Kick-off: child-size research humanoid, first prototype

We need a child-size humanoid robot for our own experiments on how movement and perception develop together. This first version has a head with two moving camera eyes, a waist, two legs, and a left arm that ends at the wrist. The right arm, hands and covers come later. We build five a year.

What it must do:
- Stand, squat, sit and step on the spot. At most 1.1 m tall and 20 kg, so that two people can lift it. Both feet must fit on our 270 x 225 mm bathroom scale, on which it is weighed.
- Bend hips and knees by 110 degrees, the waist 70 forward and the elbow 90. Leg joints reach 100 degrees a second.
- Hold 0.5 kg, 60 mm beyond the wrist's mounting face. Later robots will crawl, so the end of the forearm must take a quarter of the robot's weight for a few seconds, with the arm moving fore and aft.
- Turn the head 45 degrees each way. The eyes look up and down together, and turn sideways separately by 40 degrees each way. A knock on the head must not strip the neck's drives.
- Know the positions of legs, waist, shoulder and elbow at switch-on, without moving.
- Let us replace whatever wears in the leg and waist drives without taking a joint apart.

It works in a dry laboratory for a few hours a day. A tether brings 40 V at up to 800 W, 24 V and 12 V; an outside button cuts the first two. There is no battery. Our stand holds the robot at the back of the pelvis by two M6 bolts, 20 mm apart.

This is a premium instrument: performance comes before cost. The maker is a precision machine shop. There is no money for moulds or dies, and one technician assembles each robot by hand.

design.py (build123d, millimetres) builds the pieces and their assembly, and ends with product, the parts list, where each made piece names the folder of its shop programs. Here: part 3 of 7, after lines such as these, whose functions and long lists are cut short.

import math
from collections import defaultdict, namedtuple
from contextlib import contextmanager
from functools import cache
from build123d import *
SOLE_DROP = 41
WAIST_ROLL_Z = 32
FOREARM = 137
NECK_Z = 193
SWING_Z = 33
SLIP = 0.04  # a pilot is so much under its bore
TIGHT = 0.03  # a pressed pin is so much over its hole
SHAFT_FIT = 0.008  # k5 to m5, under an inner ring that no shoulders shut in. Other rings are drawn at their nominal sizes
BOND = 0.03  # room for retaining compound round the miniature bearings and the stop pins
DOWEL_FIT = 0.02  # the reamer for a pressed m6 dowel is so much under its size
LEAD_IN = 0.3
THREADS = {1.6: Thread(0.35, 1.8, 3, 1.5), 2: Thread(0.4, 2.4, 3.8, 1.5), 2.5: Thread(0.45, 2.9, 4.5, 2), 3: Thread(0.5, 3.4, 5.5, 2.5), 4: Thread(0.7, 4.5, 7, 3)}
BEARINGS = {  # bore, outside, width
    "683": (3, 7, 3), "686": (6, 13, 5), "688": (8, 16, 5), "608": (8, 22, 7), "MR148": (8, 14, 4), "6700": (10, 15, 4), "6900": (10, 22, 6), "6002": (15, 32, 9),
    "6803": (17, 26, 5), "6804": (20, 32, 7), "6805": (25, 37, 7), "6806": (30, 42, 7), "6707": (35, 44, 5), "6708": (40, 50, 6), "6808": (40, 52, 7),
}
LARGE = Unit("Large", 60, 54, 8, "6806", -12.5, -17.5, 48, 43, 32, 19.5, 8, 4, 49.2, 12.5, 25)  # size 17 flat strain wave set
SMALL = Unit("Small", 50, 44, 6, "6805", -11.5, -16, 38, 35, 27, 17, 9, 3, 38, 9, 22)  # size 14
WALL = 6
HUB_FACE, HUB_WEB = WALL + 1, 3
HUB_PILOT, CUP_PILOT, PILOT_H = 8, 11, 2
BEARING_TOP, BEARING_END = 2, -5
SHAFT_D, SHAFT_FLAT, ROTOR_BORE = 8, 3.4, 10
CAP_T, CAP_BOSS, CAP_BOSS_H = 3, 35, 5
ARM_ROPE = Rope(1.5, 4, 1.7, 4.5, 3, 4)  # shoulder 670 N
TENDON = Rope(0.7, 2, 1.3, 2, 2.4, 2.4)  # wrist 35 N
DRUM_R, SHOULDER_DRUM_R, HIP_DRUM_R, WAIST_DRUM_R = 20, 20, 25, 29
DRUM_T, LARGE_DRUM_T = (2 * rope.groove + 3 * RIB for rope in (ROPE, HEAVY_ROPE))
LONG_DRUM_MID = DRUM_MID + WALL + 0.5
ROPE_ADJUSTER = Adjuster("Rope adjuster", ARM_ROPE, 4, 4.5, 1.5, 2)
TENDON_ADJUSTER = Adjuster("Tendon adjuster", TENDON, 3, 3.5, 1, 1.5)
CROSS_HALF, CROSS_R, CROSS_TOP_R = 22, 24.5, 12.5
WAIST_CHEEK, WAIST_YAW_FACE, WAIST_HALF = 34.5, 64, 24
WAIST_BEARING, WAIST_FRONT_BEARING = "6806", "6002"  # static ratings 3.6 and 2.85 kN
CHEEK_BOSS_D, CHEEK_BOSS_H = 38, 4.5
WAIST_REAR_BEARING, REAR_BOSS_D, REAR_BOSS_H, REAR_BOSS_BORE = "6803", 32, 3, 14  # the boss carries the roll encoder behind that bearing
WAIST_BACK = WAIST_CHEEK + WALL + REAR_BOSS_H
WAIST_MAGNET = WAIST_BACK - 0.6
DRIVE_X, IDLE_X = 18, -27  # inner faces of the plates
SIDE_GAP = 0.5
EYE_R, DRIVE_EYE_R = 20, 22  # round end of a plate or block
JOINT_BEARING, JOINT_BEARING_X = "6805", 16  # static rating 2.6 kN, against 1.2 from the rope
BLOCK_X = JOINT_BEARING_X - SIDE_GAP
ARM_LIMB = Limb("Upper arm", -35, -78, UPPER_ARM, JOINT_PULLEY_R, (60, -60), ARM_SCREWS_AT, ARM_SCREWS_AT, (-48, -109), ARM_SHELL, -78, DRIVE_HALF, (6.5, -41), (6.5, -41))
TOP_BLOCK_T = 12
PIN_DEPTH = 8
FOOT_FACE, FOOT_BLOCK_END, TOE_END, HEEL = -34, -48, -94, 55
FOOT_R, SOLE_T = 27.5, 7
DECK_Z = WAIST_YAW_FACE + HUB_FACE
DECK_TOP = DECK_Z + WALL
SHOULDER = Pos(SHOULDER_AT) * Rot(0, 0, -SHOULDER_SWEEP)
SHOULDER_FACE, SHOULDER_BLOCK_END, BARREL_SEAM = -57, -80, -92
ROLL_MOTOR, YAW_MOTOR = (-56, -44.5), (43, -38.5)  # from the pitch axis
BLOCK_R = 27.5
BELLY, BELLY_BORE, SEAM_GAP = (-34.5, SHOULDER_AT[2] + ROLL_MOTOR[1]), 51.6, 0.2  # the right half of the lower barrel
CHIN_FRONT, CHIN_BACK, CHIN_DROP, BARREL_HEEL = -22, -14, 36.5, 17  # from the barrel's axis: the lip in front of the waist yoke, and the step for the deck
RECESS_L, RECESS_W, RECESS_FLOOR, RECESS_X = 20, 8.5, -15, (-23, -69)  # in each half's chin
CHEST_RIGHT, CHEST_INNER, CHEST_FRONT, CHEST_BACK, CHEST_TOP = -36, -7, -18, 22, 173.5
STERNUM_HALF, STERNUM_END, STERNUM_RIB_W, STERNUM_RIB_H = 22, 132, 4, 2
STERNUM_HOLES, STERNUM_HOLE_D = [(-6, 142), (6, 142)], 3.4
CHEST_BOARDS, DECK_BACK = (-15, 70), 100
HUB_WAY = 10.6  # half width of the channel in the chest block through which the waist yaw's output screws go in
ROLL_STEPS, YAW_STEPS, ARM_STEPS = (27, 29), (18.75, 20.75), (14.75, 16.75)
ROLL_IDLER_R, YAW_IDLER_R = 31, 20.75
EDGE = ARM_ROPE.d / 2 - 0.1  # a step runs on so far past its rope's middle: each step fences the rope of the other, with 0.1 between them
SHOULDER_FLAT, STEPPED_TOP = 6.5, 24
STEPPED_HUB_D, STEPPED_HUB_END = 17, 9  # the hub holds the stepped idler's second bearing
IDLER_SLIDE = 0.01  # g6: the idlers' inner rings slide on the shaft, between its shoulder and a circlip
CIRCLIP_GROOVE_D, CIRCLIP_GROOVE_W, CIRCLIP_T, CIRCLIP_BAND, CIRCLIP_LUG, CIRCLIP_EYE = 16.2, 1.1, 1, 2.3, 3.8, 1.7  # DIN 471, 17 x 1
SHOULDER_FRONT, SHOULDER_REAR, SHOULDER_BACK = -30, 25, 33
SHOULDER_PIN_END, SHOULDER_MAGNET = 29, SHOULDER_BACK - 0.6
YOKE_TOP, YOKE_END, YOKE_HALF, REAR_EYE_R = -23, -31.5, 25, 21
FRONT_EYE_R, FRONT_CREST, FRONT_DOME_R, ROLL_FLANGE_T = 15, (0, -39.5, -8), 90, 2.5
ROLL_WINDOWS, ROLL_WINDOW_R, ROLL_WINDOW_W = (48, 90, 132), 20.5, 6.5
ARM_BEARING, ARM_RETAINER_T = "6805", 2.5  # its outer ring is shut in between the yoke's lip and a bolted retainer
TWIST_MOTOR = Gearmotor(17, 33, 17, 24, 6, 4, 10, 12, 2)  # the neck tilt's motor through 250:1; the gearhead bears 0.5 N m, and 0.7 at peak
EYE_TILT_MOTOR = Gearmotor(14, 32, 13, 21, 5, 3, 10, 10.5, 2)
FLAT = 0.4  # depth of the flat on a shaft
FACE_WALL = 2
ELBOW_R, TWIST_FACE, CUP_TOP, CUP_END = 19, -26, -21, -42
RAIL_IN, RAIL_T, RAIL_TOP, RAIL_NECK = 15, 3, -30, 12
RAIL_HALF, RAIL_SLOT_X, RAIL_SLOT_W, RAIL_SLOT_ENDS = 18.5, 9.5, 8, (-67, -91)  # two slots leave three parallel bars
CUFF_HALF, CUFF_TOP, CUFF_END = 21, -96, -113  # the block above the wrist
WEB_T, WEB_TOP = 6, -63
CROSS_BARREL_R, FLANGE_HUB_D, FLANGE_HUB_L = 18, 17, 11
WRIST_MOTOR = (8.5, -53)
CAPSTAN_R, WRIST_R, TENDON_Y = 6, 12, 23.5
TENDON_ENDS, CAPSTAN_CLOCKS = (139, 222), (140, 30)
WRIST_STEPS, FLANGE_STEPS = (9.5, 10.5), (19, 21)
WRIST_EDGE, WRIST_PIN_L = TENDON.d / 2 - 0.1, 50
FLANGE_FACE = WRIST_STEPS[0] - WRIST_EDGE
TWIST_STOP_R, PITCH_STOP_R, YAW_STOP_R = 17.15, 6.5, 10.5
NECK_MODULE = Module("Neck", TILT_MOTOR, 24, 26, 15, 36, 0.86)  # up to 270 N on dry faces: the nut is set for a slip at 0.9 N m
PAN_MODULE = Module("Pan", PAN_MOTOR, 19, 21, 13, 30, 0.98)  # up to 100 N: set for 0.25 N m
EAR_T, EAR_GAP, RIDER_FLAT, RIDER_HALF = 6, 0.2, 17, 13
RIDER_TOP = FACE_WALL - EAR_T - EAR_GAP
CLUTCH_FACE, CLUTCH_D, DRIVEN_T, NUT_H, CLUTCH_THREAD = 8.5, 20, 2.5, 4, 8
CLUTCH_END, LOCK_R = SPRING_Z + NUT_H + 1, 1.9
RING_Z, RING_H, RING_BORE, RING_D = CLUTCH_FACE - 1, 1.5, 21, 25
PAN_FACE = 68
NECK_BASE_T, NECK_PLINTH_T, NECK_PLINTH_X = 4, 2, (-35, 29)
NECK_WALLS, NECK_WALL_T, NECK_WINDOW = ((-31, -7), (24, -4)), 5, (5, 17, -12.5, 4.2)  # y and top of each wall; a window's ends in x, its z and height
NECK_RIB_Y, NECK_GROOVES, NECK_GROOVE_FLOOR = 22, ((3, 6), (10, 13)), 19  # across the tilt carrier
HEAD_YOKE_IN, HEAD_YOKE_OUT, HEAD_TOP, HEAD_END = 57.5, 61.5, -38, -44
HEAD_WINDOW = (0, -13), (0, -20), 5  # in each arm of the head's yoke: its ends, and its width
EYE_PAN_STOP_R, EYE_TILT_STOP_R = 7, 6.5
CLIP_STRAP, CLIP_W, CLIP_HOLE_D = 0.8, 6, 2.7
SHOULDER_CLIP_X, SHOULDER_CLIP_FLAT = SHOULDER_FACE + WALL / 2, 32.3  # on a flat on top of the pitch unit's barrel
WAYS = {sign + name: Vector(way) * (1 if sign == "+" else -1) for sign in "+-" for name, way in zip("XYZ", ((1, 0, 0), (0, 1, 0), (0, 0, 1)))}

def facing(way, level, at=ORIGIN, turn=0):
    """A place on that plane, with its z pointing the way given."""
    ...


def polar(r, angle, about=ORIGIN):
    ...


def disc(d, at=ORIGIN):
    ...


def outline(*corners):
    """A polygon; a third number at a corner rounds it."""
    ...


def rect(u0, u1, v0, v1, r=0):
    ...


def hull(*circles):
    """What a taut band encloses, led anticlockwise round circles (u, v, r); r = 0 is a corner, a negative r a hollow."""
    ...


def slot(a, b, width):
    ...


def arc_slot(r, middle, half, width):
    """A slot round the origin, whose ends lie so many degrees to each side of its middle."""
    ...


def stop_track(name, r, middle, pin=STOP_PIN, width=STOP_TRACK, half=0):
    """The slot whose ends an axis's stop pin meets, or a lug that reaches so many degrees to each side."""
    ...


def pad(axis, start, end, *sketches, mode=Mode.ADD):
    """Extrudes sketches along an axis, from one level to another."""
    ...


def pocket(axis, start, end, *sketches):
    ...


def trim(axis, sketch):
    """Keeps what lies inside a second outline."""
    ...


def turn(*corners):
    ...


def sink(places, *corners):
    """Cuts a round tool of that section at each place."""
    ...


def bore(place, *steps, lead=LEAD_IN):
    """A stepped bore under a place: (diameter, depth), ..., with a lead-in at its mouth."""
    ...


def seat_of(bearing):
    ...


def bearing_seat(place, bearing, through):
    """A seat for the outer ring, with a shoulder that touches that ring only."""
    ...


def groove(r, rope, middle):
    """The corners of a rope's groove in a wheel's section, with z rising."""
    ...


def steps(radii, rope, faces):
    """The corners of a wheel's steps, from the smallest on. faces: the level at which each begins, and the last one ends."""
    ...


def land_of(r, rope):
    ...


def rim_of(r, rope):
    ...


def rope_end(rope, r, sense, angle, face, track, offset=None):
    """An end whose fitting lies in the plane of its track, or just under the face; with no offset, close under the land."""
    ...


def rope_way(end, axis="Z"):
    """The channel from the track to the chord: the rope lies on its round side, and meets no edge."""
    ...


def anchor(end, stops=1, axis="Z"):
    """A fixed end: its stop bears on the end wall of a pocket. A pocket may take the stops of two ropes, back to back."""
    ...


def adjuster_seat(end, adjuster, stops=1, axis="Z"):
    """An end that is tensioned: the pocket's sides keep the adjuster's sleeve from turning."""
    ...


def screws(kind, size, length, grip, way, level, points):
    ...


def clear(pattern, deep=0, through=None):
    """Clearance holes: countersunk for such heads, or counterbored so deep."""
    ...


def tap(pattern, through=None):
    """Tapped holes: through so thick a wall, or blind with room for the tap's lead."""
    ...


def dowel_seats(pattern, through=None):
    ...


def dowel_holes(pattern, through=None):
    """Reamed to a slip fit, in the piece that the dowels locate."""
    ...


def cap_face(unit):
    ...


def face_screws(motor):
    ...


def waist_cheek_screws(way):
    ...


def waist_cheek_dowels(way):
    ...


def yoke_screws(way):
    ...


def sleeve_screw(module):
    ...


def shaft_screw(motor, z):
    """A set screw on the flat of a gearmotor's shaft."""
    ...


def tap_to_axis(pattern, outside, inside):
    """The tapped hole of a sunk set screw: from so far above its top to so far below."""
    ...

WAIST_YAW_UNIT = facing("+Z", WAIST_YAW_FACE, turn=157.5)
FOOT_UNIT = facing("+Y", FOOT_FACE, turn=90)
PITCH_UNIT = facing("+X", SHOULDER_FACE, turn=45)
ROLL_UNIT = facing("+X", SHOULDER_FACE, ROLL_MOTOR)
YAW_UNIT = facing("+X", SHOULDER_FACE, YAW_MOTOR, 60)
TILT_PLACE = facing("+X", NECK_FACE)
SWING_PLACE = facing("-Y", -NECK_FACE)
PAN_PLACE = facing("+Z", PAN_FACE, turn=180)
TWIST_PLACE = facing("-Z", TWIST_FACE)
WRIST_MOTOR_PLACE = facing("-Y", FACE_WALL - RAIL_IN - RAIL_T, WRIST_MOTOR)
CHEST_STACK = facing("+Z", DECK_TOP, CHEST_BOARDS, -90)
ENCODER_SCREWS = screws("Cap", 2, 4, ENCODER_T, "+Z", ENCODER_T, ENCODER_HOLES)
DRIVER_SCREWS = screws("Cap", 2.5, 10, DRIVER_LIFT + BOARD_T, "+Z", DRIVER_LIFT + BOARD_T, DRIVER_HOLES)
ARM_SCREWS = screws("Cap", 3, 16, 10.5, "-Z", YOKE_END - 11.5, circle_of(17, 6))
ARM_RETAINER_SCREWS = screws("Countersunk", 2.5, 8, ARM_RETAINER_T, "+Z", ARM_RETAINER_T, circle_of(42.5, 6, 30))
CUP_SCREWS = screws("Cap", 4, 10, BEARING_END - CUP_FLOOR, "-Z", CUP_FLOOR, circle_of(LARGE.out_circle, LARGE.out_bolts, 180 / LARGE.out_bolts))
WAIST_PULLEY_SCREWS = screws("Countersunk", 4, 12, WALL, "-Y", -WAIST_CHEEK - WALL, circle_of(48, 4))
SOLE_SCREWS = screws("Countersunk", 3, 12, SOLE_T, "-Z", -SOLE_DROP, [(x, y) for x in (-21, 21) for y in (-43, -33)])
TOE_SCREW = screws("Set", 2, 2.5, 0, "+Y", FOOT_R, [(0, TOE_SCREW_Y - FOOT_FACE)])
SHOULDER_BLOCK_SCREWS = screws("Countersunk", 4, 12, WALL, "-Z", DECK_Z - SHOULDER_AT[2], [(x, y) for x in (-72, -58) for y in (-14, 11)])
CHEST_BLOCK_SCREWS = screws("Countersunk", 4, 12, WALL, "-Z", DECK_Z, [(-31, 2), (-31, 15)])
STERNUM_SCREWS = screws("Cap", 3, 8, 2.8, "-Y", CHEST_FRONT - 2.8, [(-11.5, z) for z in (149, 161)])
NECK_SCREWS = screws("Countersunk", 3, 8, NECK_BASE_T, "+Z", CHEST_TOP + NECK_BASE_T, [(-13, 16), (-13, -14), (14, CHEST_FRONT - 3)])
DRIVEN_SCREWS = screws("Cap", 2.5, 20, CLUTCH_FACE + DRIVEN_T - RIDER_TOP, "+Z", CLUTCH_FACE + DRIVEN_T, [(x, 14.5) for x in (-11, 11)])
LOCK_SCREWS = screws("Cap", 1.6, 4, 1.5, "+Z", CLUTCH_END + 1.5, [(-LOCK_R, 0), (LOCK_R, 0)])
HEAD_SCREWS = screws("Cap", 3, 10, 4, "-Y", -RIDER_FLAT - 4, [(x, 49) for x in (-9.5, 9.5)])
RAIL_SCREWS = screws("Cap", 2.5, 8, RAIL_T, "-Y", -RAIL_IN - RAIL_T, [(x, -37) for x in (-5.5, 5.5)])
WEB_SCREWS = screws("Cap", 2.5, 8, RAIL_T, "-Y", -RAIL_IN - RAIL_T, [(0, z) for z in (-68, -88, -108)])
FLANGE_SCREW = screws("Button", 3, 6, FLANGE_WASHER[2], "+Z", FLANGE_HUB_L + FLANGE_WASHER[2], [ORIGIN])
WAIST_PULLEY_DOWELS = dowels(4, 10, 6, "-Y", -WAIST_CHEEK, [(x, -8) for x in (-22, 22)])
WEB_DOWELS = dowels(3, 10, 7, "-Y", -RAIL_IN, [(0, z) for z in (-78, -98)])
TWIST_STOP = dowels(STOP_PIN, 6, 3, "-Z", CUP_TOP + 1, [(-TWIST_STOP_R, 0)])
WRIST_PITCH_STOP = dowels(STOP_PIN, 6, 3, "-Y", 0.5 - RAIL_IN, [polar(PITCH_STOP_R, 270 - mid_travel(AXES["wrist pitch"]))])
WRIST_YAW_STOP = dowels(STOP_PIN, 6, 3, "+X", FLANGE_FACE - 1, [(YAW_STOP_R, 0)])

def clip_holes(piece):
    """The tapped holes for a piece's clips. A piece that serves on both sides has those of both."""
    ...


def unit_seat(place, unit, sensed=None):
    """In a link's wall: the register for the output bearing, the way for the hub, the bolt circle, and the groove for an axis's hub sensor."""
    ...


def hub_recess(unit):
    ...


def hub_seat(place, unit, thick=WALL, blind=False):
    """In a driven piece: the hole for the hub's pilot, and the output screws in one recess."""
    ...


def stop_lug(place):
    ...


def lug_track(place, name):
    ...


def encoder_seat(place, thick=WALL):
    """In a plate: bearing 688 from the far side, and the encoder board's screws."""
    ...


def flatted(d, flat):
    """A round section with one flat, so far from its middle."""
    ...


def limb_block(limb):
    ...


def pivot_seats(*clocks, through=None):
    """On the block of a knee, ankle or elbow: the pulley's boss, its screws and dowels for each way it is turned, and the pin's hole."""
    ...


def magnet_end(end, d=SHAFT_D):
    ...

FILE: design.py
# ================================================================ ankle and foot
@cache
def make_ankle_cross():
    front, left, right, fork = FOOT_FACE + HUB_FACE, IDLE_X + SIDE_GAP, BLOCK_X, 11.5
    with BuildPart() as part:
        pad("X", left, right, hull((front, 15, 0), (front, -15, 0), (0, 0, 15)))
        pocket("Z", -15, 15, rect(left + PIN_DEPTH + 1, fork, front + WALL, 20))
        hub_seat(facing("+Y", FOOT_FACE), SMALL)
        pivot_seats(0, through=JOINT_BEARING_X - fork)
    return part.part


@cache
def make_foot_block():
    floor = SOLE_T - SOLE_DROP
    with BuildPart() as part:
        pad("Y", FOOT_BLOCK_END, FOOT_FACE + WALL, hull((-FOOT_R, floor, 0), (FOOT_R, floor, 0), (0, 0, FOOT_R)))
        bore(facing("-Y", FOOT_BLOCK_END), (SMALL.d + 0.6, FOOT_FACE - FOOT_BLOCK_END))
        unit_seat(FOOT_UNIT, SMALL, "ankle roll")
        tap(SOLE_SCREWS)
        clip_holes("Foot block")
    return part.part


@cache
def make_sole():
    top = SOLE_T - SOLE_DROP
    with BuildPart() as part:
        pad("Z", -SOLE_DROP, top, outline((-FOOT_R, HEEL, 16), (-FOOT_R, TOE_END + 9, 22), (FOOT_R, TOE_END + 9, 22), (FOOT_R, HEEL, 16)))
        pocket("Z", top - 4, top, rect(-21, 21, -22, HEEL - 6, 10))
        clear(SOLE_SCREWS)
    return part.part


@cache
def make_toe_cap():
    """Slides over the ankle roll unit, in whose frame it is drawn. Its slot is open at the mouth, to pass the unit's leads."""
    top, end, inside = FOOT_BLOCK_END - FOOT_FACE, TOE_END - FOOT_FACE, SMALL.d / 2 + 0.1
    with BuildPart() as part:
        revolve(Plane.XZ * outline((0, end), (FOOT_R, end, 18), (FOOT_R, top), (0, top)), Axis.Z)
        bore(facing("+Z", top), (2 * inside, top - cap_face(SMALL) + 0.3), (CAP_BOSS + 3, top - end - 6))
        pocket("X", 12, FOOT_R, slot((0, top), (0, end + 10), 7))
        tap_to_axis(TOE_SCREW, 0, 4)
    return part.part

# ================================================================ waist
@cache
def make_waist_cross():
    """Its nose passes through the pulley, and is the front bearing's shoulder. Its H7 seats slide over the drums' bearings, whose outer rings stand still under the load."""
    _, outside, width = BEARINGS[WAIST_BEARING]
    r, top, pin = CROSS_R, WAIST_ROLL_Z + CROSS_TOP_R, BEARINGS[WAIST_FRONT_BEARING][0]
    with BuildPart() as part:
        pad("X", -CROSS_HALF, CROSS_HALF, hull((0, 0, r), (r, top + 1, 0), (-r, top + 1, 0)))
        trim("Y", hull((-CROSS_HALF, -r - 1, 0), (CROSS_HALF, -r - 1, 0), (CROSS_HALF, r + 1, 0), (0, WAIST_ROLL_Z, CROSS_TOP_R), (-CROSS_HALF, r + 1, 0)))
        pad("Y", -WAIST_CHEEK, -r, disc(pin + 5, (0, WAIST_ROLL_Z)))
        bore(facing("+Y", r, (0, WAIST_ROLL_Z)), (pin, r + WAIST_CHEEK))
        for way in ("+X", "-X"):
            bore(facing(way, WAYS[way].X * CROSS_HALF), (outside, width), (outside - 2, CROSS_HALF))
    return part.part


WAIST_IDLER_Y = WAIST_DRUM_R - BEARINGS[WAIST_BEARING][2] / 2


@cache
def make_waist_pin():
    """Pressed into the cross up to its head, which carries the idler."""
    (d, _, front), (head, _, rear), start = BEARINGS[WAIST_FRONT_BEARING], BEARINGS[WAIST_BEARING], WAIST_IDLER_Y
    journal, _, width = BEARINGS[WAIST_REAR_BEARING]
    with BuildPart() as part:
        turn((0, -WAIST_CHEEK - front), (d + SHAFT_FIT, -WAIST_CHEEK - front, LEAD_IN), (d + SHAFT_FIT, CROSS_R - 20), (d + TIGHT, CROSS_R - 20), (d + TIGHT, CROSS_R), (head + 3, CROSS_R), (head + 3, start),
             (head + SHAFT_FIT, start), (head + SHAFT_FIT, start + rear, LEAD_IN), (journal + 2, start + rear), (journal + 2, WAIST_CHEEK),
             (journal + SHAFT_FIT, WAIST_CHEEK), (journal + SHAFT_FIT, WAIST_CHEEK + width, LEAD_IN), (SHAFT_D, WAIST_CHEEK + width), *magnet_end(WAIST_MAGNET))
    return part.part


def waist_cheek(way, eye):
    start, top = WAYS[way].Y * WAIST_CHEEK, WAIST_YAW_FACE + WALL
    pad("Y", start, start + WAYS[way].Y * WALL, hull((0, 0, eye), (WAIST_HALF + 8, 23, -8), (WAIST_HALF - 1, top - 1, 1), (1 - WAIST_HALF, top - 1, 1), (-WAIST_HALF - 8, 23, -8)))
    clear(waist_cheek_screws(way), 3.2)
    dowel_holes(waist_cheek_dowels(way), WALL)


@cache
def make_waist_front_cheek():
    """The pulley shuts the bearing's outer ring in its boss."""
    _, outside, width = BEARINGS[WAIST_FRONT_BEARING]
    with BuildPart() as part:
        waist_cheek("-Y", 30)
        pad("Y", -WAIST_CHEEK - WALL - CHEEK_BOSS_H, -WAIST_CHEEK - WALL, disc(CHEEK_BOSS_D))
        bore(facing("+Y", -WAIST_CHEEK), (seat_of(WAIST_FRONT_BEARING), width), (outside - 3, width + 0.5))
        clear(WAIST_PULLEY_SCREWS)
        dowel_holes(WAIST_PULLEY_DOWELS, WALL)
    return part.part


@cache
def make_waist_rear_cheek():
    _, outside, width = BEARINGS[WAIST_REAR_BEARING]
    with BuildPart() as part:
        waist_cheek("+Y", 26)
        pocket("Y", WAIST_CHEEK, WAIST_CHEEK + WALL, rect(-14, 14, 24, 54, 8))
        pad("Y", WAIST_CHEEK + WALL, WAIST_BACK, disc(REAR_BOSS_D))
        bore(facing("-Y", WAIST_CHEEK), (seat_of(WAIST_REAR_BEARING), width), (outside - 2, width + 0.5), (REAR_BOSS_BORE, WAIST_BACK - WAIST_CHEEK))
        tap(ENCODER_SCREWS.moved(facing("+Y", WAIST_BACK)), WAIST_BACK - WAIST_CHEEK)
        clip_holes("Waist rear cheek")
    return part.part


@cache
def make_waist_yaw_plate():
    """Carries the yaw unit between the two cheeks; lugs beside the unit take their screws."""
    x, y, r = WAIST_HALF, WAIST_CHEEK, LARGE.d / 2 + 1
    with BuildPart() as part:
        pad("Z", WAIST_YAW_FACE, WAIST_YAW_FACE + WALL, hull((-x, y, 0), (0, 0, r), (-x, -y, 0), (x, -y, 0), (0, 0, r), (x, y, 0)))
        pad("Z", WAIST_YAW_FACE - 2, WAIST_YAW_FACE, *(rect(-x, x, s * 25.5, s * y) - disc(LARGE.d + 1) for s in (1, -1)))
        unit_seat(WAIST_YAW_UNIT, LARGE, "waist yaw")
        stop_lug(WAIST_YAW_UNIT)
        for way in ("+Y", "-Y"):
            tap(waist_cheek_screws(way))
            dowel_seats(waist_cheek_dowels(way))
    return part.part


# ================================================================ chest and shoulder
def in_chest(x, y):
    """A point of the shoulder's plan, in the chest's."""
    return tuple((SHOULDER * Pos(x, y)).position)[:2]


@cache
def make_chest_deck():
    edge, heel = SHOULDER_FACE + WALL, BARREL_HEEL + 0.5
    with BuildPart() as part:
        pad("Z", DECK_Z, DECK_TOP, outline((CHEST_RIGHT, DECK_BACK, 4), (CHEST_RIGHT, BELLY[0] + heel, 2), (*in_chest(BARREL_SEAM - 5, ROLL_MOTOR[0] + heel), 20),
                                           (*in_chest(edge, ROLL_MOTOR[0] + heel), 2), (*in_chest(edge, 46), 6), (7, DECK_BACK, 8)))
        pocket("Z", DECK_Z, DECK_TOP, rect(-26, -4, 34, 90, 7), disc(26, (24, 46)))
        hub_seat(WAIST_YAW_UNIT, LARGE)
        lug_track(WAIST_YAW_UNIT, "waist yaw")
        clear(SHOULDER_BLOCK_SCREWS.moved(SHOULDER))
        clear(CHEST_BLOCK_SCREWS)
        tap(DRIVER_SCREWS.moved(CHEST_STACK), WALL)
        clip_holes("Chest deck")
    return part.part


def barrel_front(axis):
    """The lower barrel and the chin under it, as circles for a hull."""
    return [(axis[0] + u, axis[1] + v, r) for u, v, r in ((0, 0, BLOCK_R), (CHIN_FRONT - 7, -20, -7), (CHIN_FRONT + 2, 2 - CHIN_DROP, 2), (BARREL_HEEL, -CHIN_DROP, 0))]


def barrel_underside(axis, recess_x):
    """Steps for the waist yoke and the deck, and the recess in the chin."""
    y, low, half = axis[0], axis[1] - BLOCK_R, (RECESS_L - RECESS_W) / 2
    pocket("X", -100, 100, outline((y + CHIN_BACK, low - 20), (y + CHIN_BACK, low), (y + BARREL_HEEL, low), (y + BARREL_HEEL, low + WALL), (100, low + WALL), (100, low - 20)))
    pocket("Y", y - BLOCK_R, y + RECESS_FLOOR, slot((recess_x - half, low + 1), (recess_x + half, low + 1), RECESS_W))


@cache
def make_shoulder_block():
    """The roll unit's sleeve is the left half of the lower barrel."""
    units = (PITCH_UNIT, LARGE, SHOULDER_BLOCK_END, "shoulder pitch"), (ROLL_UNIT, SMALL, BARREL_SEAM, None), (YAW_UNIT, SMALL, SHOULDER_BLOCK_END, "shoulder yaw")
    with BuildPart() as part:
        pad("X", SHOULDER_BLOCK_END, SHOULDER_FACE + WALL, hull(*barrel_front(ROLL_MOTOR), (*YAW_MOTOR, BLOCK_R), (42, -2, -8), (0, 0, BLOCK_R + 5), (-40, -11, -8)))
        pad("X", BARREL_SEAM, SHOULDER_BLOCK_END, hull(*barrel_front(ROLL_MOTOR)))
        barrel_underside(ROLL_MOTOR, RECESS_X[1])
        for place, unit, mouth, sensed in units:
            bore(place * facing("-Z", mouth - SHOULDER_FACE), (unit.d + 0.6, SHOULDER_FACE - mouth))
            unit_seat(place, unit, sensed)
        tap(SHOULDER_BLOCK_SCREWS)
        pocket("Z", SHOULDER_CLIP_FLAT, BLOCK_R + 6, rect(SHOULDER_CLIP_X - 10, SHOULDER_CLIP_X + 6, -CLIP_W, CLIP_W))
        clip_holes("Shoulder block")
    return part.part


@cache
def make_chest_block():
    """The right half of the chest, which carries the neck. Its belly is mitred to the shoulder block, over the end of the roll unit, whose leads leave at the back."""
    body = [*barrel_front(BELLY), (CHEST_BACK, DECK_Z, 0), (CHEST_BACK - 2, CHEST_TOP - 2, 2)]
    seam = [in_chest(BARREL_SEAM - SEAM_GAP, ROLL_MOTOR[0] + y) for y in (-2 * BLOCK_R, 2 * BLOCK_R)]
    with BuildPart() as part:
        pad("X", CHEST_INNER, 20, *(hull(*barrel_front(BELLY)) & rect(-100, BELLY[0] + 10, 0, CHEST_TOP)).faces())
        pocket("Z", 0, CHEST_TOP, outline(*seam, (100, BELLY[0])))
        pad("X", CHEST_RIGHT, CHEST_INNER, hull(*body, (CHEST_FRONT + 2, CHEST_TOP - 2, 2), (CHEST_FRONT - 6.5, STERNUM_END - 0.5, -6.5)))
        pad("X", CHEST_RIGHT, -STERNUM_HALF - 0.5, hull(*body, (-12, CHEST_TOP - 20, 20), (-28, 132, -6.5)))
        barrel_underside(BELLY, RECESS_X[0])
        pocket("X", CHEST_RIGHT + 3, 20, disc(BELLY_BORE, BELLY), rect(-8, 17, 129, 163, 7))
        pocket("X", -20, CHEST_INNER, rect(BELLY[0], 30, BELLY[1] - 12, BELLY[1] + 12))
        pocket("X", -hub_recess(LARGE) / 2, CHEST_INNER, rect(-HUB_WAY, HUB_WAY, DECK_TOP, CHEST_TOP))
        tap(CHEST_BLOCK_SCREWS)
        tap(STERNUM_SCREWS, -HUB_WAY - CHEST_FRONT)
        tap(NECK_SCREWS)
        clip_holes("Chest block")
    return part.part


@cache
def make_sternum():
    front = CHEST_FRONT - WALL
    with BuildPart() as part:
        pad("Y", front, CHEST_FRONT, rect(-STERNUM_HALF, STERNUM_HALF, STERNUM_END, CHEST_TOP, 2))
        pad("Y", front - STERNUM_RIB_H, front, *(rect(s * (STERNUM_HALF - STERNUM_RIB_W), s * STERNUM_HALF, STERNUM_END + 2, CHEST_TOP - 2, 1) for s in (1, -1)))
        pocket("Y", front, CHEST_FRONT, slot((0, 156), (0, 165), 9), *(disc(STERNUM_HOLE_D, at) for at in STERNUM_HOLES))
        clear(STERNUM_SCREWS, 3.2)
        tap(NECK_SCREWS)
    return part.part


# Levels from the middle of the shoulder, along each wheel's axis.
YAW_IDLER_START, YAW_IDLER_END = SHOULDER_FACE + HUB_FACE, EDGE - YAW_STEPS[0]
ROLL_IDLER_START, ROLL_FACE = SHOULDER_FACE + LONG_DRUM_MID - WALL / 2, EDGE - ROLL_STEPS[0]
IDLER_BEARING_X = -37
ARM_PULLEY_TOP = EDGE - ARM_STEPS[0]
STEPPED_BEARING, STEPPED_HUB_FLOOR = STEPPED_TOP - BEARINGS["6900"][2], STEPPED_HUB_END + BEARINGS["6700"][2]
CHEEK_END = rope_end(ARM_ROPE, ROLL_STEPS[1], -1, 315, ROLL_FACE, -ROLL_STEPS[1], 19)
STEPPED_END = rope_end(ARM_ROPE, YAW_STEPS[1], 1, 112, STEPPED_TOP, YAW_STEPS[1] + 0.1, 13.8)._replace(level=21.6)
ARM_PULLEY_END = rope_end(ARM_ROPE, ARM_STEPS[1], -1, 335, ARM_PULLEY_TOP, -ARM_STEPS[1], 9)


@cache
def make_shoulder_shaft():
    """The pitch unit's output hub and the axle of both idlers in one, drawn in the unit's frame. The flexspline is screwed to it from inside the cup."""
    seat, d, middle = BEARINGS[LARGE.bearing][0], BEARINGS["6803"][0], -SHOULDER_FACE
    axle, near, far = d - IDLER_SLIDE, middle + YAW_IDLER_END, middle + YAW_IDLER_END + CIRCLIP_GROOVE_W
    with BuildPart() as part:
        turn((0, BEARING_END - PILOT_H), (CUP_PILOT - SLIP, BEARING_END - PILOT_H, LEAD_IN), (CUP_PILOT - SLIP, BEARING_END), (seat, BEARING_END, LEAD_IN), (seat, BEARING_TOP),
             (seat + 3, BEARING_TOP), (seat + 3, HUB_FACE - 0.5, LEAD_IN), (d + 2.5, HUB_FACE - 0.5), (d + 2.5, HUB_FACE + 1), (axle, HUB_FACE + 1),
             (axle, near), (CIRCLIP_GROOVE_D, near), (CIRCLIP_GROOVE_D, far), (axle, far), (axle, far + 2), (d - 0.1, far + 3), (d - 0.1, middle + 10, LEAD_IN), (0, middle + 10))
        tap(CUP_SCREWS)
        pocket("Z", middle - 8, middle + 10, *(rect(s * SHOULDER_FLAT, s * d, -d, d) for s in (1, -1)))
        bore(facing("-X", -SHOULDER_FLAT, (0, middle)), (BEARINGS["6900"][0], 2 * SHOULDER_FLAT))
    return part.part


@cache
def make_shoulder_pin():
    """Pressed in from the front, up to its collar. With pitch and roll at their peaks it is bent to 310 MPa; it yields at 750."""
    d, journal, end = BEARINGS["6900"][0], SHAFT_D + SHAFT_FIT, SHOULDER_PIN_END
    start = ROLL_FACE - BEARINGS["608"][2]
    with BuildPart() as part:
        turn((0, start), (journal, start, LEAD_IN), (journal, ROLL_FACE), (d + 2, ROLL_FACE), (d + 2, -SHOULDER_FLAT), (d + TIGHT, -SHOULDER_FLAT), (d + TIGHT, SHOULDER_FLAT - 1), (d, SHOULDER_FLAT),
             (d, STEPPED_TOP, LEAD_IN), (journal, STEPPED_TOP), (journal, end, LEAD_IN), (3.1, end), (3.1, end - 3.5), (0, end - 3.5))
    return part.part


@cache
def make_magnet_holder():
    """Keeps the roll encoder's magnet off the steel pin."""
    start, d = SHOULDER_PIN_END, SHAFT_D - 0.2
    with BuildPart() as part:
        turn((0, start - 3), (3, start - 3, LEAD_IN), (3, start), (d, start), *magnet_end(SHOULDER_MAGNET, d))
    return part.part


def idler_anchors(r, face, middle, *angles):
    """For the two ropes that come from the drum."""
    for sense, angle in zip((1, -1), angles):
        anchor(rope_end(ARM_ROPE, r, sense, angle, face, middle - sense * ARM_ROPE.d / 2))


@cache
def make_yaw_idler():
    """A sleeve that takes the yaw drive through the roll idler."""
    seat, width, rim, start, end = seat_of("6803"), BEARINGS["6803"][2], rim_of(YAW_IDLER_R, ARM_ROPE), YAW_IDLER_START, YAW_IDLER_END
    (small, large), body = YAW_STEPS, BEARINGS["6708"][0] + SHAFT_FIT
    with BuildPart() as part:
        turn((seat, start, LEAD_IN), (rim, start), *groove(YAW_IDLER_R, ARM_ROPE, start + DRUM_T / 2), (rim, IDLER_BEARING_X), (body, IDLER_BEARING_X), (body, EDGE - large),
             *steps([small], ARM_ROPE, (EDGE - large, end)), (seat, end, LEAD_IN), (seat, end - width), (seat - 2, end - width), (seat - 2, start + 1 + width), (seat, start + 1 + width))
        idler_anchors(YAW_IDLER_R, start, start + DRUM_T / 2, 100, 150)
        anchor(rope_end(ARM_ROPE, large, -1, 304, end, -large, 15.4), stops=2)
        rope_way(rope_end(ARM_ROPE, small, 1, 304, end, -small, 15.4))
    return part.part


@cache
def make_roll_idler():
    (inside, _, width), seat, rim, start = BEARINGS["6708"], seat_of("6708"), rim_of(ROLL_IDLER_R, ARM_ROPE), ROLL_IDLER_START
    shoulder = IDLER_BEARING_X + width
    with BuildPart() as part:
        turn((seat, start, LEAD_IN), (rim, start), *groove(ROLL_IDLER_R, ARM_ROPE, start + WALL / 2), (rim, start + WALL),
             *steps(ROLL_STEPS, ARM_ROPE, (ROLL_FACE, EDGE - ROLL_STEPS[1], start + WALL))[::-1], (inside + 1, ROLL_FACE), (inside + 1, shoulder + 0.4), (seat - 3, shoulder + 0.4), (seat - 3, shoulder), (seat, shoulder))
        idler_anchors(ROLL_IDLER_R, start, start + WALL / 2, 95, -65)
        for r, sense, angle in zip(ROLL_STEPS, (-1, 1), (345, 240)):
            anchor(rope_end(ARM_ROPE, r, sense, angle, ROLL_FACE, -r, 23.5)._replace(level=ROLL_FACE - 1.95))
    return part.part


@cache
def make_stepped_idler():
    """On the roll pin: its two small steps drive the arm's pulley, and the yaw idler drives the two large ones. All four ropes pull between its two bearings."""
    seat, radii, start, top, rim = seat_of("6900"), ARM_STEPS + YAW_STEPS, -ARM_PULLEY_TOP, STEPPED_TOP, rim_of(YAW_STEPS[1], ARM_ROPE)
    small, relief = seat_of("6700"), STEPPED_BEARING - 1
    with BuildPart() as part:
        turn((small, STEPPED_HUB_END, LEAD_IN), (STEPPED_HUB_D, STEPPED_HUB_END), (STEPPED_HUB_D, start), *steps(radii, ARM_ROPE, [*(r - EDGE for r in radii), top - 2]), (rim, top - 2), (rim, top),
             (seat, top, LEAD_IN), (seat, STEPPED_BEARING), (17, STEPPED_BEARING), (17, relief), (small - 1.4, relief), (small - 1.4, STEPPED_HUB_FLOOR), (small, STEPPED_HUB_FLOOR))
        for r, sense, angle in zip(ARM_STEPS, (-1, 1), (10, 255)):
            anchor(rope_end(ARM_ROPE, r, sense, angle, start, r))
        adjuster_seat(STEPPED_END, ROPE_ADJUSTER, stops=2)
        rope_way(STEPPED_END._replace(r=YAW_STEPS[0], sense=-1, floor=YAW_STEPS[0] - EDGE))
    return part.part


def shoulder_cheek(start, end, eye):
    pad("Y", start, end, hull((0, 0, eye), (2 - YOKE_HALF, YOKE_END + 2, 2), (YOKE_HALF - 2, YOKE_END + 2, 2)))


@cache
def make_shoulder_front_cheek():
    """A domed cheek, and behind it the roll pulley with its two steps and three windows."""
    x, crest, z = FRONT_CREST
    with BuildPart() as part:
        shoulder_cheek(crest - 1, SHOULDER_FRONT, FRONT_EYE_R)
        with Locations((x, crest + FRONT_DOME_R, z)):
            Sphere(FRONT_DOME_R, mode=Mode.INTERSECT)
        pad("Y", SHOULDER_FRONT - ROLL_FLANGE_T, SHOULDER_FRONT, disc(2 * ROLL_STEPS[1] + 1))
        for r in ROLL_STEPS:
            pad("Y", SHOULDER_FRONT, EDGE - r, Rot(0, 0, -90) * flatted(land_of(r, ARM_ROPE), -YOKE_TOP))
        pocket("Y", crest, ROLL_FACE, *(arc_slot(ROLL_WINDOW_R, middle, 7, ROLL_WINDOW_W) for middle in ROLL_WINDOWS))
        bearing_seat(facing("+Y", ROLL_FACE), "608", ROLL_FACE - crest + 1)
        anchor(rope_end(ARM_ROPE, ROLL_STEPS[0], 1, 240, ROLL_FACE, -ROLL_STEPS[0], 20), axis="Y")
        adjuster_seat(CHEEK_END, ROPE_ADJUSTER, axis="Y")
        clear(yoke_screws("-Y"), SHOULDER_FRONT - crest)
    return part.part


@cache
def make_shoulder_rear_cheek():
    thick = SHOULDER_BACK - SHOULDER_REAR
    with BuildPart() as part:
        shoulder_cheek(SHOULDER_REAR, SHOULDER_BACK, REAR_EYE_R)
        encoder_seat(facing("+Y", SHOULDER_BACK), thick)
        clear(yoke_screws("+Y"), thick - 2)
        clip_holes("Shoulder rear cheek")
    return part.part


@cache
def make_shoulder_yoke():
    with BuildPart() as part:
        pad("Z", YOKE_END, YOKE_TOP, rect(-YOKE_HALF, YOKE_HALF, SHOULDER_FRONT, SHOULDER_REAR))
        bearing_seat(facing("-Z", YOKE_END), ARM_BEARING, YOKE_TOP - YOKE_END)
        tap(ARM_RETAINER_SCREWS.moved(facing("-Z", YOKE_END)), YOKE_TOP - YOKE_END)
        tap(yoke_screws("+Y"))
        tap(yoke_screws("-Y"))
    return part.part


@cache
def make_arm_retainer():
    inside, outside = BEARINGS[ARM_BEARING][1] - 3, 2 * YOKE_HALF
    with BuildPart() as part:
        turn((inside, 0), (outside, 0), (outside, ARM_RETAINER_T), (inside, ARM_RETAINER_T))
        clear(ARM_RETAINER_SCREWS)
    return part.part


@cache
def make_arm_pulley():
    seat, _, width = BEARINGS[ARM_BEARING]
    end, top = YOKE_END, ARM_PULLEY_TOP
    with BuildPart() as part:
        turn((8, end - 1), (seat - SLIP, end - 1, LEAD_IN), (seat - SLIP, end), (seat, end), (seat, end + width), (seat + 3, end + width), (seat + 3, YOKE_TOP + 1),
             *steps(ARM_STEPS, ARM_ROPE, (top, EDGE - ARM_STEPS[1], YOKE_TOP + 1))[::-1], (8, top))
        tap(ARM_SCREWS)
        anchor(rope_end(ARM_ROPE, ARM_STEPS[0], 1, 245, top, -ARM_STEPS[0], 9))
        adjuster_seat(ARM_PULLEY_END, ROPE_ADJUSTER)
    return part.part


@cache
def make_upper_arm_block():
    """The pulley's pilot stops short of its recess's floor, so that the screws clamp the bearing's inner ring."""
    seat = BEARINGS[ARM_BEARING][0]
    with BuildPart() as part:
        pad("Z", ARM_LIMB.top - TOP_BLOCK_T, ARM_LIMB.top, rect(IDLE_X, DRIVE_X, -EYE_R, EYE_R, 2))
        pad("Z", ARM_LIMB.top, YOKE_END, disc(seat + 3.5))
        bore(facing("+Z", YOKE_END), (seat, 1.3), (8, 20))
        clear(ARM_SCREWS, 4)
        limb_block(ARM_LIMB)
    return part.part


# ================================================================ elbow, forearm and wrist
def gearmotor_seat(place, motor):
    bore(place * Rot(180, 0, 0), (motor.pilot, FACE_WALL), lead=0)
    clear(face_screws(motor).moved(place))


@cache
def make_elbow_block():
    """A barrel that holds the twist gearmotor, and carries the forearm's bearing on its spigot."""
    seat = BEARINGS["6804"][0]
    with BuildPart() as part:
        pad("X", IDLE_X + SIDE_GAP, BLOCK_X, hull((-12, CUP_TOP + 1, 0), (12, CUP_TOP + 1, 0), (0, 0, ELBOW_R)))
        pad("Z", CUP_TOP, CUP_TOP + 1, disc(seat + 3))
        pad("Z", TWIST_FACE - FACE_WALL, CUP_TOP, disc(seat - SLIP))
        bore(facing("+Z", ELBOW_R + 1), (TWIST_MOTOR.gear_d + 0.2, ELBOW_R + 1 - TWIST_FACE), lead=0)
        gearmotor_seat(TWIST_PLACE, TWIST_MOTOR)
        pivot_seats(ARM_LIMB.clocks[1])
        dowel_seats(TWIST_STOP)
    return part.part


TWIST_SCREW = shaft_screw(TWIST_MOTOR, 6.5).moved(TWIST_PLACE)


@cache
def make_forearm_cup():
    """Its wall is too thin to hold a pressed ring against the elbow's torque, so the ring is bonded."""
    seat, width = BEARINGS["6804"][1] + BOND, BEARINGS["6804"][2]
    with BuildPart() as part:
        turn((TWIST_MOTOR.shaft, CUP_END), (35, CUP_END, 1), (35, CUP_TOP), (seat, CUP_TOP, LEAD_IN), (seat, CUP_TOP - width), (seat - 3, CUP_TOP - width), (seat - 3, CUP_TOP - width - 1), (TWIST_MOTOR.shaft, CUP_TOP - width - 1))
        pocket("Z", CUP_END, RAIL_TOP, rect(-20, 20, RAIL_IN, 20), rect(-20, 20, -20, -RAIL_IN))
        tap(RAIL_SCREWS)
        tap(RAIL_SCREWS.moved(Rot(0, 0, 180)))
        pocket("Z", CUP_TOP - 2.5, CUP_TOP, stop_track("forearm twist", TWIST_STOP_R, 0))
        tap_to_axis(TWIST_SCREW, 4, 1.5 * TWIST_MOTOR.shaft - FLAT)
        sink(TWIST_SCREW.seats, (4.8, 14), (4.8, 4))
        clip_holes("Forearm cup")
    return part.part


def cuff_end(side):
    r = (CUFF_TOP - CUFF_END) / 2
    return side * (CUFF_HALF - r), CUFF_END + r, r


@cache
def make_forearm_rail():
    """Carries one wrist motor by its face, and lets the other pass."""
    (x, z), out = WRIST_MOTOR, -RAIL_IN - RAIL_T
    side = [(RAIL_HALF - 6, RAIL_TOP - 6, 6), (RAIL_HALF + 10, CUFF_TOP + 3, -10), cuff_end(1), (RAIL_NECK / 2 + 2.5, CUFF_END - 2.5, -2.5)]
    with BuildPart() as part:
        pad("Y", out, -RAIL_IN, hull(*[(-u, v, r) for u, v, r in side], (0, -FOREARM, 7.2), *side[::-1]))
        pocket("Y", out, -RAIL_IN, *(slot(*((s * RAIL_SLOT_X, end) for end in RAIL_SLOT_ENDS), RAIL_SLOT_W) for s in (1, -1)))
        pocket("Y", out, -RAIL_IN, Pos(0, -FOREARM) * stop_track("wrist pitch", PITCH_STOP_R, 270))
        bore(facing("+Y", -RAIL_IN, (x, z)), (EYE_TILT_MOTOR.gear_d + 0.4, RAIL_T - FACE_WALL), lead=0)
        bore(facing("+Y", -RAIL_IN, (-x, z)), (EYE_TILT_MOTOR.gear_d + 0.6, RAIL_T))
        gearmotor_seat(WRIST_MOTOR_PLACE, EYE_TILT_MOTOR)
        bearing_seat(facing("+Y", -RAIL_IN, (0, -FOREARM)), "683", RAIL_T)
        clear(RAIL_SCREWS)
        clear(WEB_SCREWS)
        dowel_holes(WEB_DOWELS, RAIL_T)
    return part.part


@cache
def make_forearm_web():
    """Makes one I-beam of the two rails, and ends in the wrist's cuff. At the elbow's peak torque their free ends are bent to 150 MPa; they yield at 240."""
    side = [cuff_end(1), (WEB_T / 2 + 7, CUFF_TOP + 7, -7), (WEB_T / 2, WEB_TOP, 0)]
    with BuildPart() as part:
        pad("Y", -RAIL_IN, RAIL_IN, hull(*side, *[(-u, v, r) for u, v, r in side[::-1]]))
        pocket("Y", -RAIL_IN, RAIL_IN, *(disc(11, cuff_end(s)[:2]) for s in (1, -1)))
        for side in (Pos(), Rot(0, 0, 180)):
            tap(WEB_SCREWS.moved(side))
            dowel_seats(WEB_DOWELS.moved(side))
    return part.part


CAPSTAN_Z = TENDON_Y - RAIL_IN - RAIL_T + FACE_WALL
CAPSTAN_SCREW = screws("Set", 2, 3, 0, "+X", EYE_TILT_MOTOR.shaft / 2 - FLAT + 3, [(0, CAPSTAN_Z - 3)])
TENDON_FLANGE = TENDON.groove / 2 + 0.8
WRIST_PULLEY_START, WRIST_PULLEY_TOP = FLANGE_STEPS[0] - WRIST_EDGE, TENDON_Y + TENDON_FLANGE
WRIST_PULLEY_END = rope_end(TENDON, WRIST_R, 1, TENDON_ENDS[0], WRIST_PULLEY_TOP, TENDON_Y + TENDON.d / 2, 7.5)

FLANGE_ENDS = [rope_end(TENDON, FLANGE_STEPS[1], -1, side - 80, 0, WRIST_STEPS[1] - FLANGE_FACE, 15)._replace(floor=2, level=1.6) for side in (0, 180)]


@cache
def make_capstan():
    """A stop on the tendon's middle lies in its face, with a channel to each side."""
    rim, shaft, top = rim_of(CAPSTAN_R, TENDON), EYE_TILT_MOTOR.shaft, CAPSTAN_Z + TENDON_FLANGE
    middle = rope_end(TENDON, CAPSTAN_R, 1, 180, top, CAPSTAN_Z - TENDON.d / 2)
    with BuildPart() as part:
        turn((shaft, 2.5), (rim, 2.5, LEAD_IN), *groove(CAPSTAN_R, TENDON, CAPSTAN_Z), (rim, top), (shaft, top))
        tap_to_axis(CAPSTAN_SCREW, 3, 4.1)
        anchor(middle)
        rope_way(middle._replace(sense=-1))
    return part.part


@cache
def make_wrist_pulley():
    """It runs on two bearings, one under its steps and one under its groove"""
    start, top, seat, width = WRIST_PULLEY_START, WRIST_PULLEY_TOP, seat_of("683"), BEARINGS["683"][2]
    rim, wheel = rim_of(WRIST_R, TENDON), TENDON_Y - TENDON_FLANGE
    with BuildPart() as part:
        turn((seat, start, LEAD_IN), *steps(WRIST_STEPS, TENDON, (start, FLANGE_STEPS[1] - WRIST_EDGE, wheel)), (rim, wheel), *groove(WRIST_R, TENDON, TENDON_Y), (rim, top),
             (seat, top, LEAD_IN), (seat, top - width), (seat - 1.4, top - width), (seat - 1.4, start + width), (seat, start + width))
        for r, track, sense in zip(WRIST_STEPS, FLANGE_STEPS, (1, -1)):
            anchor(rope_end(TENDON, r, sense, 125 * sense, start, track, 6.3))
        adjuster_seat(WRIST_PULLEY_END, TENDON_ADJUSTER)
        anchor(rope_end(TENDON, WRIST_R, -1, TENDON_ENDS[1], top, TENDON_Y - TENDON.d / 2))
    return part.part


@cache
def make_wrist_cross():
    face, stub = FLANGE_FACE, BEARINGS["686"][0]
    with BuildPart() as part:
        pad("Y", 0.5 - RAIL_IN, RAIL_IN - 0.5, flatted(2 * CROSS_BARREL_R, face - 1))
        pad("Y", -RAIL_IN, RAIL_IN, disc(4.6))
        pad("X", face - 1, face, disc(stub + 2))
        pad("X", face, face + FLANGE_HUB_L, disc(stub - SLIP))
        bore(facing("+Y", RAIL_IN), (3 - DOWEL_FIT, 2 * RAIL_IN))
        tap(FLANGE_SCREW.moved(facing("+X", face)))
        dowel_seats(WRIST_PITCH_STOP)
        dowel_seats(WRIST_YAW_STOP)
    return part.part


@cache
def make_dowel(d, length):
    with BuildPart() as part:
        turn((0, 0), (d, 0, d / 10), (d, length, d / 10), (0, length))
    return part.part


@cache
def make_wrist_flange():
    """The differential's output wheel, with a pair of tendons from each pulley. It runs on two bearings; the palm is screwed to its face, round the hub."""
    seat, width, step = seat_of("686"), BEARINGS["686"][2], WRIST_STEPS[1] - WRIST_STEPS[0]
    with BuildPart() as part:
        turn((seat, 0, LEAD_IN), *steps(FLANGE_STEPS, TENDON, (0, step, WALL - 1)), (land_of(FLANGE_STEPS[1], TENDON) - 2, WALL), (FLANGE_HUB_D, WALL), (FLANGE_HUB_D, FLANGE_HUB_L, LEAD_IN),
             (seat, FLANGE_HUB_L, LEAD_IN), (seat, FLANGE_HUB_L - width), (seat - 2, FLANGE_HUB_L - width), (seat - 2, width), (seat, width))
        tap(screws("Cap", 2.5, 6, 0, "+Z", WALL, [polar(10.5, side + angle) for side in (90, 270) for angle in (-30, 30)]), WALL)
        pocket("Z", 0, 2.5, stop_track("wrist yaw", YAW_STOP_R, 0))
        for side, end in zip((0, 180), FLANGE_ENDS):
            anchor(rope_end(TENDON, FLANGE_STEPS[0], 1, side + 67, 0, WRIST_EDGE)._replace(floor=step))
            adjuster_seat(end, TENDON_ADJUSTER)
    return part.part


# ================================================================ neck
@cache
def make_sleeve(module):
    """Holds a gearmotor by its face, and is the axle of the next link."""
    end, inside = RIDER_TOP - module.rider - EAR_GAP - EAR_T, module.sleeve - 1.8
    with BuildPart() as part:
        turn((inside, end), (module.sleeve - SLIP, end, LEAD_IN), (module.sleeve - SLIP, FACE_WALL, LEAD_IN), (0, FACE_WALL), (0, 0), (inside, 0))
        gearmotor_seat(Pos(), module.motor)
    return part.part


@cache
def make_bushing(module):
    """Its bore closes to size as it is pressed in."""
    inside, outside = module.sleeve + 0.05, module.bush + 2 * TIGHT
    with BuildPart() as part:
        turn((inside, RIDER_TOP - module.rider), (outside, RIDER_TOP - module.rider, LEAD_IN), (outside, RIDER_TOP), (inside, RIDER_TOP, LEAD_IN))
    return part.part


def clutch_screw(module):
    return shaft_screw(module.motor, 5.5)


@cache
def make_clamp_part(module):
    """The clutch's hub, bonded on the shaft and screwed on its flat: the driven part is pressed on its flange. Its stub is M8 x 0.75."""
    with BuildPart() as part:
        turn((module.motor.shaft, FACE_WALL + 0.5), (CLUTCH_D, FACE_WALL + 0.5), (CLUTCH_D, CLUTCH_FACE), (CLUTCH_THREAD, CLUTCH_FACE),
             (CLUTCH_THREAD, CLUTCH_END, LEAD_IN), (0, CLUTCH_END), (0, CLUTCH_FACE), (module.motor.shaft, CLUTCH_FACE))
        tap(LOCK_SCREWS)
        tap(clutch_screw(module)._replace(grip=-7, length=1.5 * module.motor.shaft))
    return part.part


@cache
def make_driven_part():
    """The clutch's disc, with a bridge over the ear to the carrier. It carries the sensor's magnet, so that a slip is seen."""
    corners = [(11.5, 14, 2.5), (11.5, 16.5, 2.5), (-11.5, 16.5, 2.5), (-11.5, 14, 2.5)]
    with BuildPart() as part:
        pad("Z", RIDER_TOP, CLUTCH_FACE + DRIVEN_T, hull((0, 0, RING_D / 2), *corners))
        pocket("Z", RIDER_TOP, CLUTCH_FACE, rect(-15, 15, -15, 12))
        pocket("Z", RIDER_TOP, CLUTCH_FACE, disc(2 * NECK_MODULE.r + 1.6))
        pocket("Z", CLUTCH_FACE, RING_Z + RING_H, disc(2 * NECK_MODULE.r + 1.6) - disc(RING_BORE - 0.1))
        bore(facing("+Z", CLUTCH_FACE + DRIVEN_T), (CLUTCH_THREAD + 0.2, DRIVEN_T), lead=0)
        clear(DRIVEN_SCREWS)
    return part.part


@cache
def make_nut_lock():
    """Its slots span a sixth of a turn, so it locks the nut wherever that is set."""
    with BuildPart() as part:
        pad("Z", CLUTCH_END - 3, CLUTCH_END + LOCK_SCREWS.grip, rect(-5.5, 5.5, -8.5, 8.5, 1))
        pocket("Z", CLUTCH_END - 3, CLUTCH_END, rect(-6, 6, -6.6, 6.6))
        pocket("Z", CLUTCH_END, CLUTCH_END + LOCK_SCREWS.grip, *(arc_slot(LOCK_R, side, 30, THREADS[LOCK_SCREWS.size].clear) for side in (0, 180)))
    return part.part


def rider_section(module, flip=1):
    """A ring with a flat for the driven part."""
    return hull((0, 0, module.r), (flip * RIDER_HALF, flip * RIDER_FLAT, 0), (-flip * RIDER_HALF, flip * RIDER_FLAT, 0))


def rider_holes(place, module):
    bore(place * Pos(0, 0, RIDER_TOP), (module.bush, module.rider))
    tap(DRIVEN_SCREWS.moved(place))


def ear_holes(place, module):
    bore(place * Pos(0, 0, FACE_WALL), (module.sleeve, 2 * (EAR_T + EAR_GAP) + module.rider))
    tap_to_axis(sleeve_screw(module).moved(place), 1, 5)


EAR_IN = NECK_MODULE.rider / 2 + EAR_GAP
EAR_OUT = EAR_IN + EAR_T


@cache
def make_neck_base():
    """A plinth, two ears for the tilt sleeve, and a wall with two windows as a stop for each end of the tilt."""
    bottom, (inner, outer, z, height) = CHEST_TOP - NECK_Z, NECK_WINDOW
    top, r, front, back = bottom + NECK_BASE_T, NECK_MODULE.r, NECK_WALLS[0][0], NECK_WALLS[1][0] + NECK_WALL_T
    with BuildPart() as part:
        pad("Z", bottom, bottom + NECK_PLINTH_T, rect(*NECK_PLINTH_X, front - 2, back + 2, 6))
        pad("Z", bottom, top, rect(-EAR_OUT, EAR_OUT, front, back))
        for s in (1, -1):
            pad("X", s * EAR_IN, s * EAR_OUT, hull((-r, top, 0), (r, top, 0), (0, 0, r)))
        for y, crest in NECK_WALLS:
            pad("Y", y, y + NECK_WALL_T, rect(-EAR_OUT, EAR_OUT, top, crest))
            pocket("Y", y, y + NECK_WALL_T, *(slot((s * inner, z), (s * outer, z), height) for s in (1, -1)))
        ear_holes(TILT_PLACE, NECK_MODULE)
        clear(NECK_SCREWS.moved(Pos(0, 0, -NECK_Z)))
        clip_holes("Neck base")
    return part.part


@cache
def make_tilt_carrier():
    half, r = NECK_MODULE.rider / 2, NECK_MODULE.r
    root = [(17, 15, 0), (17, RIDER_FLAT, 0), (15.5, RIDER_FLAT + 2.5, -2.5)]
    with BuildPart() as part:
        pad("X", -half, half, hull((0, 0, r), (NECK_RIB_Y, 0, 0), (NECK_RIB_Y, RIDER_FLAT, 0), (-NECK_RIB_Y, RIDER_FLAT, 0), (-NECK_RIB_Y, 0, 0)))
        pad("X", -half, half, rect(-EAR_OUT, EAR_OUT, NECK_GROOVES[-1][1], RIDER_FLAT))
        for s in (1, -1):
            pocket("X", -half, half, *(rect(s * NECK_GROOVE_FLOOR, s * EAR_OUT, low, high) for low, high in NECK_GROOVES))
            pad("Y", s * EAR_IN, s * EAR_OUT, hull(*root, (0, SWING_Z, r), *[(-u, v, bend) for u, v, bend in root[::-1]]))
        rider_holes(TILT_PLACE, NECK_MODULE)
        ear_holes(Pos(0, 0, SWING_Z) * SWING_PLACE, NECK_MODULE)
    return part.part


@cache
def make_swing_carrier():
    half, top, r = NECK_MODULE.rider / 2, PAN_FACE + FACE_WALL, PAN_MODULE.r
    low = top - 2 * (EAR_T + EAR_GAP) - PAN_MODULE.rider
    with BuildPart() as part:
        pad("Y", -half, half, rider_section(NECK_MODULE))
        pad("X", -r, r, outline((10, RIDER_FLAT), (22, RIDER_FLAT), (22, low), (19, top), (14.5, top), (14.5, low), (10, low)))
        for z in (low, top - EAR_T):
            pad("Z", z, z + EAR_T, hull((0, 0, r), (r, 15, 0), (-r, 15, 0)))
        rider_holes(SWING_PLACE, NECK_MODULE)
        ear_holes(PAN_PLACE, PAN_MODULE)
        clip_holes("Swing carrier")
    return part.part


@cache
def make_pan_carrier():
    top = PAN_FACE + RIDER_TOP
    with BuildPart() as part:
        pad("Z", top - PAN_MODULE.rider, top, rider_section(PAN_MODULE, -1))
        rider_holes(PAN_PLACE, PAN_MODULE)
        tap(HEAD_SCREWS)
    return part.part


# ================================================================ head: drawn about the middle of the eyes' tilt axis
def eye_tilt_seat(way):
    """At the end of a yoke's arm."""
    inner, outer = WAYS[way].X * HEAD_YOKE_IN, WAYS[way].X * HEAD_YOKE_OUT
    pad("X", inner, outer, disc(12))
    bearing_seat(facing(way, outer), "683", HEAD_YOKE_OUT - HEAD_YOKE_IN)
    pocket("X", inner, outer, stop_track("eye tilt", EYE_TILT_STOP_R, 270), slot(*HEAD_WINDOW))
